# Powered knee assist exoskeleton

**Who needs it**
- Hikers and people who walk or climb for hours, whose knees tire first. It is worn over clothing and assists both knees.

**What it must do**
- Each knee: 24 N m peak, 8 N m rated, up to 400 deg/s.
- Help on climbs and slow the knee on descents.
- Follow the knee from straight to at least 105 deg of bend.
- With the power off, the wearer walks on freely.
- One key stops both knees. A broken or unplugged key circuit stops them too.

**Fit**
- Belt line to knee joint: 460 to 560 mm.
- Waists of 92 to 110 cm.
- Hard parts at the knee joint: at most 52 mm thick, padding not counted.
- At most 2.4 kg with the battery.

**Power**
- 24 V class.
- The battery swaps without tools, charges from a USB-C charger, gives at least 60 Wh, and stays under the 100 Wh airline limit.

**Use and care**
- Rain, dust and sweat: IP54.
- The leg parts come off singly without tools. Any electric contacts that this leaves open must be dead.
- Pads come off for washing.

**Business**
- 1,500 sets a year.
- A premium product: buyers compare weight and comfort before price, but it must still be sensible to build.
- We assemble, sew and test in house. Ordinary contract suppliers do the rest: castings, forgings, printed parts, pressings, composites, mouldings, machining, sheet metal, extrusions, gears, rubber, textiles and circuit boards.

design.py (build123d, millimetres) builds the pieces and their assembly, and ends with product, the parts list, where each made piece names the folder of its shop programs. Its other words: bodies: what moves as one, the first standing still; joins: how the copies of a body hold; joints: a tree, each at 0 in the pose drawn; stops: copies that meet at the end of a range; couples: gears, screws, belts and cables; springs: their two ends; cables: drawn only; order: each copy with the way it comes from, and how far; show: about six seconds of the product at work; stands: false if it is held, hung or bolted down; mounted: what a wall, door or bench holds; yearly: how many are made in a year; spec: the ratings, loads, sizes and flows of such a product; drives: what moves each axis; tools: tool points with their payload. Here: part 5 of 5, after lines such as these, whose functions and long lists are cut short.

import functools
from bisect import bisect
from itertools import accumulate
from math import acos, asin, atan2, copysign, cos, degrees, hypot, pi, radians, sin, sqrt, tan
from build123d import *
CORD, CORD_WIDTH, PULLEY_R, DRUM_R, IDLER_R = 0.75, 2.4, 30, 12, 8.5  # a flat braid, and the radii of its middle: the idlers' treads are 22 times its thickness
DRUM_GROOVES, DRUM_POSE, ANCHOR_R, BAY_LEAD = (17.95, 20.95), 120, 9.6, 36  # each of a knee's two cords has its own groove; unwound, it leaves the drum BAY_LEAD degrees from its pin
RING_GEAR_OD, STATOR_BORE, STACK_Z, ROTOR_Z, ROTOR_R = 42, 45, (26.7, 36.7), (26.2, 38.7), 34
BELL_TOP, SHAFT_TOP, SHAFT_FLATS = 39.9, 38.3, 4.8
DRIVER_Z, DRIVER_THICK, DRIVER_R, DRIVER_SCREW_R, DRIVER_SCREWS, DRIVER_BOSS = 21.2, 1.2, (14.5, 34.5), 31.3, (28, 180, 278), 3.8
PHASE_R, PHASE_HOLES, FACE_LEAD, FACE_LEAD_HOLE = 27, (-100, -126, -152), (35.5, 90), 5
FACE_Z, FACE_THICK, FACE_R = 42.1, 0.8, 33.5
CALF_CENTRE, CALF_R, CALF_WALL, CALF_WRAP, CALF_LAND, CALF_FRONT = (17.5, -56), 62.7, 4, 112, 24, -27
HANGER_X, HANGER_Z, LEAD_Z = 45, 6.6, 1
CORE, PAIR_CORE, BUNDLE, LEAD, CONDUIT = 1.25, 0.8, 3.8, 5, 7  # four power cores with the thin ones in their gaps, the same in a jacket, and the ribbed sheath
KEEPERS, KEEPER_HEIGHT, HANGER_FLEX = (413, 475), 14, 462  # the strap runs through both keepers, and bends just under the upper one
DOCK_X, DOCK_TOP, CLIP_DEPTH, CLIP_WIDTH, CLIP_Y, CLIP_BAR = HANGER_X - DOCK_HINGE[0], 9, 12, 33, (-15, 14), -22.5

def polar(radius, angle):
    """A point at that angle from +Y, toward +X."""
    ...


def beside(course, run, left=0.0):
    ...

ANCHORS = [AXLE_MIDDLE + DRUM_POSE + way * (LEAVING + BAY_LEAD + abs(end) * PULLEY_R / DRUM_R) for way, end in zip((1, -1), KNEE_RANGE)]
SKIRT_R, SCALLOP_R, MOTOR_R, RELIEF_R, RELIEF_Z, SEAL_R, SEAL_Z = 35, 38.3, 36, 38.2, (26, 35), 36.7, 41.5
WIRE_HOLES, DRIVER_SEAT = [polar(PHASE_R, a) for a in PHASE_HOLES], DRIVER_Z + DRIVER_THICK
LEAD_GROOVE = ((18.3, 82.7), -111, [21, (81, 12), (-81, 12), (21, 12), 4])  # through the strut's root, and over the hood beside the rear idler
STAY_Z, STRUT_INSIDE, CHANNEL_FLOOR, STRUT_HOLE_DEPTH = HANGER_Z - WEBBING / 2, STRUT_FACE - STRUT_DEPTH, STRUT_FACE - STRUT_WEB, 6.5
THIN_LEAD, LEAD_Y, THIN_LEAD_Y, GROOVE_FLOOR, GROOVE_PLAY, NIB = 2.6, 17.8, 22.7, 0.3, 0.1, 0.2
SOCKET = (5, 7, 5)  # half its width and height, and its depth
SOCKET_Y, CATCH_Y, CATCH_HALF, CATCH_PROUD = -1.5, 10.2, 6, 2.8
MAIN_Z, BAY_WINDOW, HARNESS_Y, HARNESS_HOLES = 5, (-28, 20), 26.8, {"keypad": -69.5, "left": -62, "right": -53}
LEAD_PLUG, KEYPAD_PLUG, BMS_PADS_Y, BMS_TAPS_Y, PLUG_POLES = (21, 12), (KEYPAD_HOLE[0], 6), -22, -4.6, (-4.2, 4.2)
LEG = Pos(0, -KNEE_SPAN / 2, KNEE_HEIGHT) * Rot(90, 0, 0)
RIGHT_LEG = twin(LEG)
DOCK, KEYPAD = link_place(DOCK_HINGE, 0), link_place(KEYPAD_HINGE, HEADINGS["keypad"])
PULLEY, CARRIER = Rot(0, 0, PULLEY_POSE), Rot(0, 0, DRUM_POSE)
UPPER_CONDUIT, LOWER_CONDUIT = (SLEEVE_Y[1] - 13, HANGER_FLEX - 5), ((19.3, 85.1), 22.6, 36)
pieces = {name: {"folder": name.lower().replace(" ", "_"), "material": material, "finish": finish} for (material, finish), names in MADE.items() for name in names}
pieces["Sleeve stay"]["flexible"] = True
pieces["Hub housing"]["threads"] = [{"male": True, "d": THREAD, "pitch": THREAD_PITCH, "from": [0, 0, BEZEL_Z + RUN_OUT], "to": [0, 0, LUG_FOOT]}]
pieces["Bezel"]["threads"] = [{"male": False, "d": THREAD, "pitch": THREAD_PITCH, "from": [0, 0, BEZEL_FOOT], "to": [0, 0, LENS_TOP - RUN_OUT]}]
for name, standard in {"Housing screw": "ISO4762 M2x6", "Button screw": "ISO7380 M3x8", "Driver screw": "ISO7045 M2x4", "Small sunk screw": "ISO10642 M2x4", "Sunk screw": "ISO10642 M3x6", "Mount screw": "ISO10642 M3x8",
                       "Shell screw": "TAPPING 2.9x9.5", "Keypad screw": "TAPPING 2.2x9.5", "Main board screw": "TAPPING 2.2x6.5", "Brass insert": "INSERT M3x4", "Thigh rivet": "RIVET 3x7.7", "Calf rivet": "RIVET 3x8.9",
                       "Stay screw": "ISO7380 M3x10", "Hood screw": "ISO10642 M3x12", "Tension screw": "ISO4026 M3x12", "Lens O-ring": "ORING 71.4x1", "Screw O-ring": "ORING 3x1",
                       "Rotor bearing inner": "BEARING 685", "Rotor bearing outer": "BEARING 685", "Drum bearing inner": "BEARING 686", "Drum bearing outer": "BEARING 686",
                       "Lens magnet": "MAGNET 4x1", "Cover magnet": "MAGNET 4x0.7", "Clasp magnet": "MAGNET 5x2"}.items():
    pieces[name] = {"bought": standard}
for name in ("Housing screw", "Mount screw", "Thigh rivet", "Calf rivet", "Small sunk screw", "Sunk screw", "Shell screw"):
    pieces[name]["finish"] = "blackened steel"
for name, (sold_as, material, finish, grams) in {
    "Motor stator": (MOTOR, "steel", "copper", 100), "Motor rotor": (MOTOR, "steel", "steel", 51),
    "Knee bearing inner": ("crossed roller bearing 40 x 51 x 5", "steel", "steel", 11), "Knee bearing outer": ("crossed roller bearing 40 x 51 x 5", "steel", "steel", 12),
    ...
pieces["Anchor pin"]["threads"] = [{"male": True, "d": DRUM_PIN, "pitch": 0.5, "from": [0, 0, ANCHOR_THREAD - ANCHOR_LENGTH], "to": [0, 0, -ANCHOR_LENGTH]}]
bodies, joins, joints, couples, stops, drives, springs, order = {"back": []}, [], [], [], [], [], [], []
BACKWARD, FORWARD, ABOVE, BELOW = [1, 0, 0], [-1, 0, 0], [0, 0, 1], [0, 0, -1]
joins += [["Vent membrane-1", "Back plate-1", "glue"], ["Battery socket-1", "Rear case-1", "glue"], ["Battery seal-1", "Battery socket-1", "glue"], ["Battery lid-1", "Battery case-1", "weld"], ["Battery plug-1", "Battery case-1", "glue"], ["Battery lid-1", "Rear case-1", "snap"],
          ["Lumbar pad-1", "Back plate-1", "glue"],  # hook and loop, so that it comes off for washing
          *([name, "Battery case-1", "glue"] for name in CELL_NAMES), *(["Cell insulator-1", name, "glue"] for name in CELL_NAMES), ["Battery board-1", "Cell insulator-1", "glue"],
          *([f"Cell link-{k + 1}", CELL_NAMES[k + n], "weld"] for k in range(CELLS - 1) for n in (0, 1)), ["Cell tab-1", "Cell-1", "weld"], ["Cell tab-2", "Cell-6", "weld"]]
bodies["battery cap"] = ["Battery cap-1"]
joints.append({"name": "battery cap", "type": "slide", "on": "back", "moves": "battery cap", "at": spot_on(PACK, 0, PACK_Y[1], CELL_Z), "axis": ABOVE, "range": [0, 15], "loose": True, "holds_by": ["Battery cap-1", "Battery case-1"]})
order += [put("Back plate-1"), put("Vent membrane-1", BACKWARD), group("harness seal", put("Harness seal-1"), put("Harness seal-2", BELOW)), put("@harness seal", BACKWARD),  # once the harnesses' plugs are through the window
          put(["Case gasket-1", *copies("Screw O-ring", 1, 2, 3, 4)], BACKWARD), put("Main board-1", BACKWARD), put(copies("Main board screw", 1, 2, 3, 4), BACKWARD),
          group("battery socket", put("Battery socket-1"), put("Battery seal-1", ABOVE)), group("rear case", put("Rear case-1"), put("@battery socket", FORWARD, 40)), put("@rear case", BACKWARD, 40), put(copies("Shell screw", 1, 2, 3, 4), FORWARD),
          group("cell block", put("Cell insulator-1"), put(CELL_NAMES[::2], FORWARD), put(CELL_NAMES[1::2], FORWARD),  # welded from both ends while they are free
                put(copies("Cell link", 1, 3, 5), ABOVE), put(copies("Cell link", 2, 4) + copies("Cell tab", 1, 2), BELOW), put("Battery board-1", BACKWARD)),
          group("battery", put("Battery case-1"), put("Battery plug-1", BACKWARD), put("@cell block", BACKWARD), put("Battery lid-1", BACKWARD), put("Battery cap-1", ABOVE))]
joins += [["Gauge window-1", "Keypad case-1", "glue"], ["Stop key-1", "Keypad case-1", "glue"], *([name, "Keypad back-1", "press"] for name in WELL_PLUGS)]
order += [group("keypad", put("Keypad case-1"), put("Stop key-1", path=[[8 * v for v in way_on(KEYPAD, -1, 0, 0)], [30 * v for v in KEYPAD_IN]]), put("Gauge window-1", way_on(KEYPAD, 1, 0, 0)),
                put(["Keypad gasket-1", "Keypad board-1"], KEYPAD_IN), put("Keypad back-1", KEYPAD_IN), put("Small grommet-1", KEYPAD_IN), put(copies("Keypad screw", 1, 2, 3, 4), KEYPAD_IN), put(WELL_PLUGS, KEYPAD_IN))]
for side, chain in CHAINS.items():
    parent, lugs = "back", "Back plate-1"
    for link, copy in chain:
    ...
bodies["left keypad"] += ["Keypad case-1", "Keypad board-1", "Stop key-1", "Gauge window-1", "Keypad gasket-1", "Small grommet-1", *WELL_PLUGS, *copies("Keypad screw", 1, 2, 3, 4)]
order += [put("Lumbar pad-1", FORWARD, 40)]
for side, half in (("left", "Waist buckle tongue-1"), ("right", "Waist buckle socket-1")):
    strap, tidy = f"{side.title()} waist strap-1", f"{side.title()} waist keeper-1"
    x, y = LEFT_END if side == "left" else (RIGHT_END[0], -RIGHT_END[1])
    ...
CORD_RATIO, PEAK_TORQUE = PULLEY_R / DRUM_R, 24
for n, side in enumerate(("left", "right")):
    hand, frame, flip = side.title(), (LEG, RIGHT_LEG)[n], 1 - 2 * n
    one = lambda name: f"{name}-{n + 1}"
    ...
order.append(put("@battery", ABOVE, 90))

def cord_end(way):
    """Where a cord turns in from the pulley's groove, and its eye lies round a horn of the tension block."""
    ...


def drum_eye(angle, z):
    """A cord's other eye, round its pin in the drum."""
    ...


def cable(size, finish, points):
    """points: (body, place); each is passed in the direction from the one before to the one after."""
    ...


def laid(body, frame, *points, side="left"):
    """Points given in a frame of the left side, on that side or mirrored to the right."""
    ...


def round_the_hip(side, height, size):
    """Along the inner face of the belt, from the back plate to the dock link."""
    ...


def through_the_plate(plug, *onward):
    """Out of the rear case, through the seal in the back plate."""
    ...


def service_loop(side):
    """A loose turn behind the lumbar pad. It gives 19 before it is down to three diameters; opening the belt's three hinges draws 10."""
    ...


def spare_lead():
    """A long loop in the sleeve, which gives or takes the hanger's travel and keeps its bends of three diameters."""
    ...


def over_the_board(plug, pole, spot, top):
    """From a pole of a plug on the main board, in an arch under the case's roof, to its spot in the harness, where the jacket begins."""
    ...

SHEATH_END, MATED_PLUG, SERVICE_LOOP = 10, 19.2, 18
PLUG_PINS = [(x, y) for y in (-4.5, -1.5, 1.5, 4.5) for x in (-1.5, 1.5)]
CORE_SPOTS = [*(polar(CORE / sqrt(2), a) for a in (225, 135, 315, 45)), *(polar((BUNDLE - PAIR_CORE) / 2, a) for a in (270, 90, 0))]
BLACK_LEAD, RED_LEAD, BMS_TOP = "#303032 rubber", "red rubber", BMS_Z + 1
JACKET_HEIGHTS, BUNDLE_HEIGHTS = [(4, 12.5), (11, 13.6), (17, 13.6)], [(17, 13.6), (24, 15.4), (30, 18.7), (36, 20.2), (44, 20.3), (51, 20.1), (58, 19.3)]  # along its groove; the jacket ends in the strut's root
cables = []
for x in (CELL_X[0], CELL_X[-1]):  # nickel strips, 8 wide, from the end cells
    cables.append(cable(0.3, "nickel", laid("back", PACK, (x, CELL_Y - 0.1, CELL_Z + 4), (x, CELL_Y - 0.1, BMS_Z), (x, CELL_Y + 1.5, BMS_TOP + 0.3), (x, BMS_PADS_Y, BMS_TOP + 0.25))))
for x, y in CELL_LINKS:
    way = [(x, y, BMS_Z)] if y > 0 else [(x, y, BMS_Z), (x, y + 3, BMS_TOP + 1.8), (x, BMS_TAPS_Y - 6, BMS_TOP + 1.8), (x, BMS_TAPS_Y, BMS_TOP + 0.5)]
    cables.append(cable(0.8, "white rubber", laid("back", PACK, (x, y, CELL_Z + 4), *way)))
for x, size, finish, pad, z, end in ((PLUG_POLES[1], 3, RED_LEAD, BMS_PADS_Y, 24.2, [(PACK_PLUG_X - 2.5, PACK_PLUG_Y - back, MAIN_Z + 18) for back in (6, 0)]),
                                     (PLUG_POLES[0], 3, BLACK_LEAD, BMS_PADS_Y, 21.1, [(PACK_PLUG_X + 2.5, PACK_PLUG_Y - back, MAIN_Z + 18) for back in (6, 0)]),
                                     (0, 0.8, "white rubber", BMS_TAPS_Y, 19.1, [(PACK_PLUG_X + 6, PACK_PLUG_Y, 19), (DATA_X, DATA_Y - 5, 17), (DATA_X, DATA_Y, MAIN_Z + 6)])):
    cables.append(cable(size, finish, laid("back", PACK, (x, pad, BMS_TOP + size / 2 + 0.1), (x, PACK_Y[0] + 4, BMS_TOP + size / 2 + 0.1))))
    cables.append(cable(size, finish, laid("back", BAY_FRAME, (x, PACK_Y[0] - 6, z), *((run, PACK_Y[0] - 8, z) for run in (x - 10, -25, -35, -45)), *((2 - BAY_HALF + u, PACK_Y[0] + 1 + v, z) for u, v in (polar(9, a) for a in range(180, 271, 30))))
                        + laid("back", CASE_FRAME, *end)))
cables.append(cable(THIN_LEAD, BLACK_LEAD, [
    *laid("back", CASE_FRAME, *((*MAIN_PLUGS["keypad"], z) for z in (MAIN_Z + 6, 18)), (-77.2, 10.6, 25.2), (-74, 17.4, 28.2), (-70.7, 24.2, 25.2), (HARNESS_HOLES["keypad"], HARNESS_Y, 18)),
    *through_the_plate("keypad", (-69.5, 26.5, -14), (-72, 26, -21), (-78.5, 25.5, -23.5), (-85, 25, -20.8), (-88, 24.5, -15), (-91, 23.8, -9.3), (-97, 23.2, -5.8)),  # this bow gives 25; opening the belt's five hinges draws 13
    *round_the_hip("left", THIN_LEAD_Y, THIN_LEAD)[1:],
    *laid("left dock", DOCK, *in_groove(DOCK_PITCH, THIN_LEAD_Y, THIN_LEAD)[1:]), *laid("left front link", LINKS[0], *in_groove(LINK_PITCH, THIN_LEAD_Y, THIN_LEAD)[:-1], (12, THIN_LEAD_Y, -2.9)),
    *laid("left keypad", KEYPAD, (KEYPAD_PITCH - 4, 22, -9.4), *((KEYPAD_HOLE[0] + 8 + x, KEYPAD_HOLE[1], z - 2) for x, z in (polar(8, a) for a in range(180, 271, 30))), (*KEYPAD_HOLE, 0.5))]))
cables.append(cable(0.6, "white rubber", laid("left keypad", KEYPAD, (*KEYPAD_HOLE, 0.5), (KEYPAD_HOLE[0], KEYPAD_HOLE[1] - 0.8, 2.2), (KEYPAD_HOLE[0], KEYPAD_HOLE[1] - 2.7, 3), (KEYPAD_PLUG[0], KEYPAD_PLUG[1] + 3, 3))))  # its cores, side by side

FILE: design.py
for side, frame in (("left", LEG), ("right", RIGHT_LEG)):
    thigh, dock, mouth = f"{side} thigh", f"{side} dock", beside((LOWER_CONDUIT[0], 90 - LOWER_CONDUIT[1], [1]), LOWER_CONDUIT[2])
    cores = [(CORE, RED_LEAD)] * 2 + [(CORE, BLACK_LEAD)] * 2 + [(PAIR_CORE, "white rubber")] * 3
    cables += [cable(*core, over_the_board(side, pole, spot, MATED_PLUG)) for core, pole, spot in zip(cores, PLUG_PINS, CORE_SPOTS)]
    start = through_the_plate(side, *([(-65, 24, -13), (-71.5, 17.8, -18)] if side == "left" else [*((HARNESS_HOLES[side] + 15.5 - x, HARNESS_Y, -4 - z) for z, x in (polar(15.5, a) for a in (30, 60, 90))),
                                                                                             (-28, HARNESS_Y, -19.5), (0, HARNESS_Y, -19), (45, 25, -19), (66, 18, -19)]))
    cables.append(cable(LEAD, BLACK_LEAD, start + service_loop(side) + round_the_hip(side, LEAD_Y, LEAD)
                        + laid(dock, DOCK, (DOCK_X + 12, 15.6, -3.4), (DOCK_X + 6.5, 11, -1.7), (DOCK_X + 2.5, 5.5, 0.3), (DOCK_X, SOCKET_Y, DOCK_TOP - SOCKET[2]), side=side)))
    down = [*((HANGER_X, y, LEAD_Z) for y in (UPPER_CONDUIT[1] - 20, UPPER_CONDUIT[0] + 10, UPPER_CONDUIT[0])), *spare_lead(), (39.5, 144, 1), (38.5, 135, 5.3), (36, 125, 10.3), (*mouth, CHANNEL_FLOOR - CONDUIT / 2),
            (*LOWER_CONDUIT[0], CHANNEL_FLOOR - CONDUIT / 2), *((*beside(LEAD_GROOVE, run), z) for run, z in JACKET_HEIGHTS)]
    cables.append(cable(LEAD, BLACK_LEAD, laid(dock, LEG, (HANGER_X, HANGER_FLEX, LEAD_Z), side=side) + laid(thigh, LEG, *down, side=side)))
    cables.append(cable(BUNDLE, BLACK_LEAD, laid(thigh, LEG, *((*beside(LEAD_GROOVE, run), z) for run, z in BUNDLE_HEIGHTS), (LEAD_PLUG[0], LEAD_PLUG[1] + 6, DRIVER_Z - BUNDLE / 2), side=side)))
    cables += [cable(1.6, "copper", laid(thigh, frame, (x, y, STACK_Z[0] - 1.4), (x, y, DRIVER_SEAT))) for x, y in WIRE_HOLES]
    cables.append(cable(0.3, "white plastic", laid(thigh, frame, *((*polar(radius, FACE_LEAD[1]), z) for radius, z in (
        (31, FACE_Z - 0.6), (34.8, FACE_Z - 0.8), (36.3, BELL_TOP), (36.3, RELIEF_Z[1]), (37.4, 30.5), (36.3, RELIEF_Z[0]), (36.3, DRIVER_Z + 1), (34.8, DRIVER_Z - 1), (32, DRIVER_Z - 1))))))
    cables += [cable(CORD, "white plastic", laid(f"{side} calf", LEG * PULLEY, *cord_end(way), side=side)) for way in (1, -1)]
    cables += [cable(CORD, "white plastic", laid(f"{side} carrier", LEG * CARRIER, *drum_eye(*anchor), side=side)) for anchor in zip(ANCHORS, DRUM_GROOVES)]

CALF_LEVER = 100
CALF_POINTS = {side: laid(side, LEG, (CALF_CENTRE[0], -CALF_LEVER, CALF_CENTRE[1]), side=side)[0][1] for side in ("left", "right")}

product = {
    "name": "Powered knee exoskeleton",
    "yearly": 1500,
    "pieces": pieces, "bodies": bodies, "joins": joins, "joints": joints, "stops": stops, "couples": couples, "drives": drives, "springs": springs, "cables": cables, "order": order,
    "show": [{"move": {"left hanger": 30, "left knee": 50, "right hanger": -12, "right knee": -5}, "seconds": 1},
             {"move": {"left hanger": 18, "left knee": -12, "right hanger": -15, "right knee": 25}, "seconds": 0.8},
             {"move": {"left hanger": -12, "left knee": -5, "right hanger": 30, "right knee": 50}, "seconds": 1},
             {"move": {"left hanger": -15, "left knee": 25, "right hanger": 18, "right knee": -12}, "seconds": 0.8},
             {"move": {"left hanger": 42, "left knee": 85, "right hanger": 42, "right knee": 85}, "seconds": 1.4},
             {"move": {"left hanger": 0, "left knee": 0, "right hanger": 0, "right knee": 0}, "seconds": 1.2}],
    "tools": [{"on": f"{side.title()} calf shell-1", "at": point, "payload_kg": 4.5} for side, point in CALF_POINTS.items()],  # a wearer's lower leg
    "stands": False, "mounted": ["Back plate-1"],  # worn: the belt holds it on the wearer's back
    "spec": {"grams": 2380, "volts": 24, "ip": 54,
             "loads": [*({"joint": f"{side} knee", "newton_metres": PEAK_TORQUE} for side in CALF_POINTS),
                       *({"on": f"{side.title()} calf shell-1", "newtons": 1000 * PEAK_TORQUE / CALF_LEVER, "way": BACKWARD, "at": point} for side, point in CALF_POINTS.items())]},
}
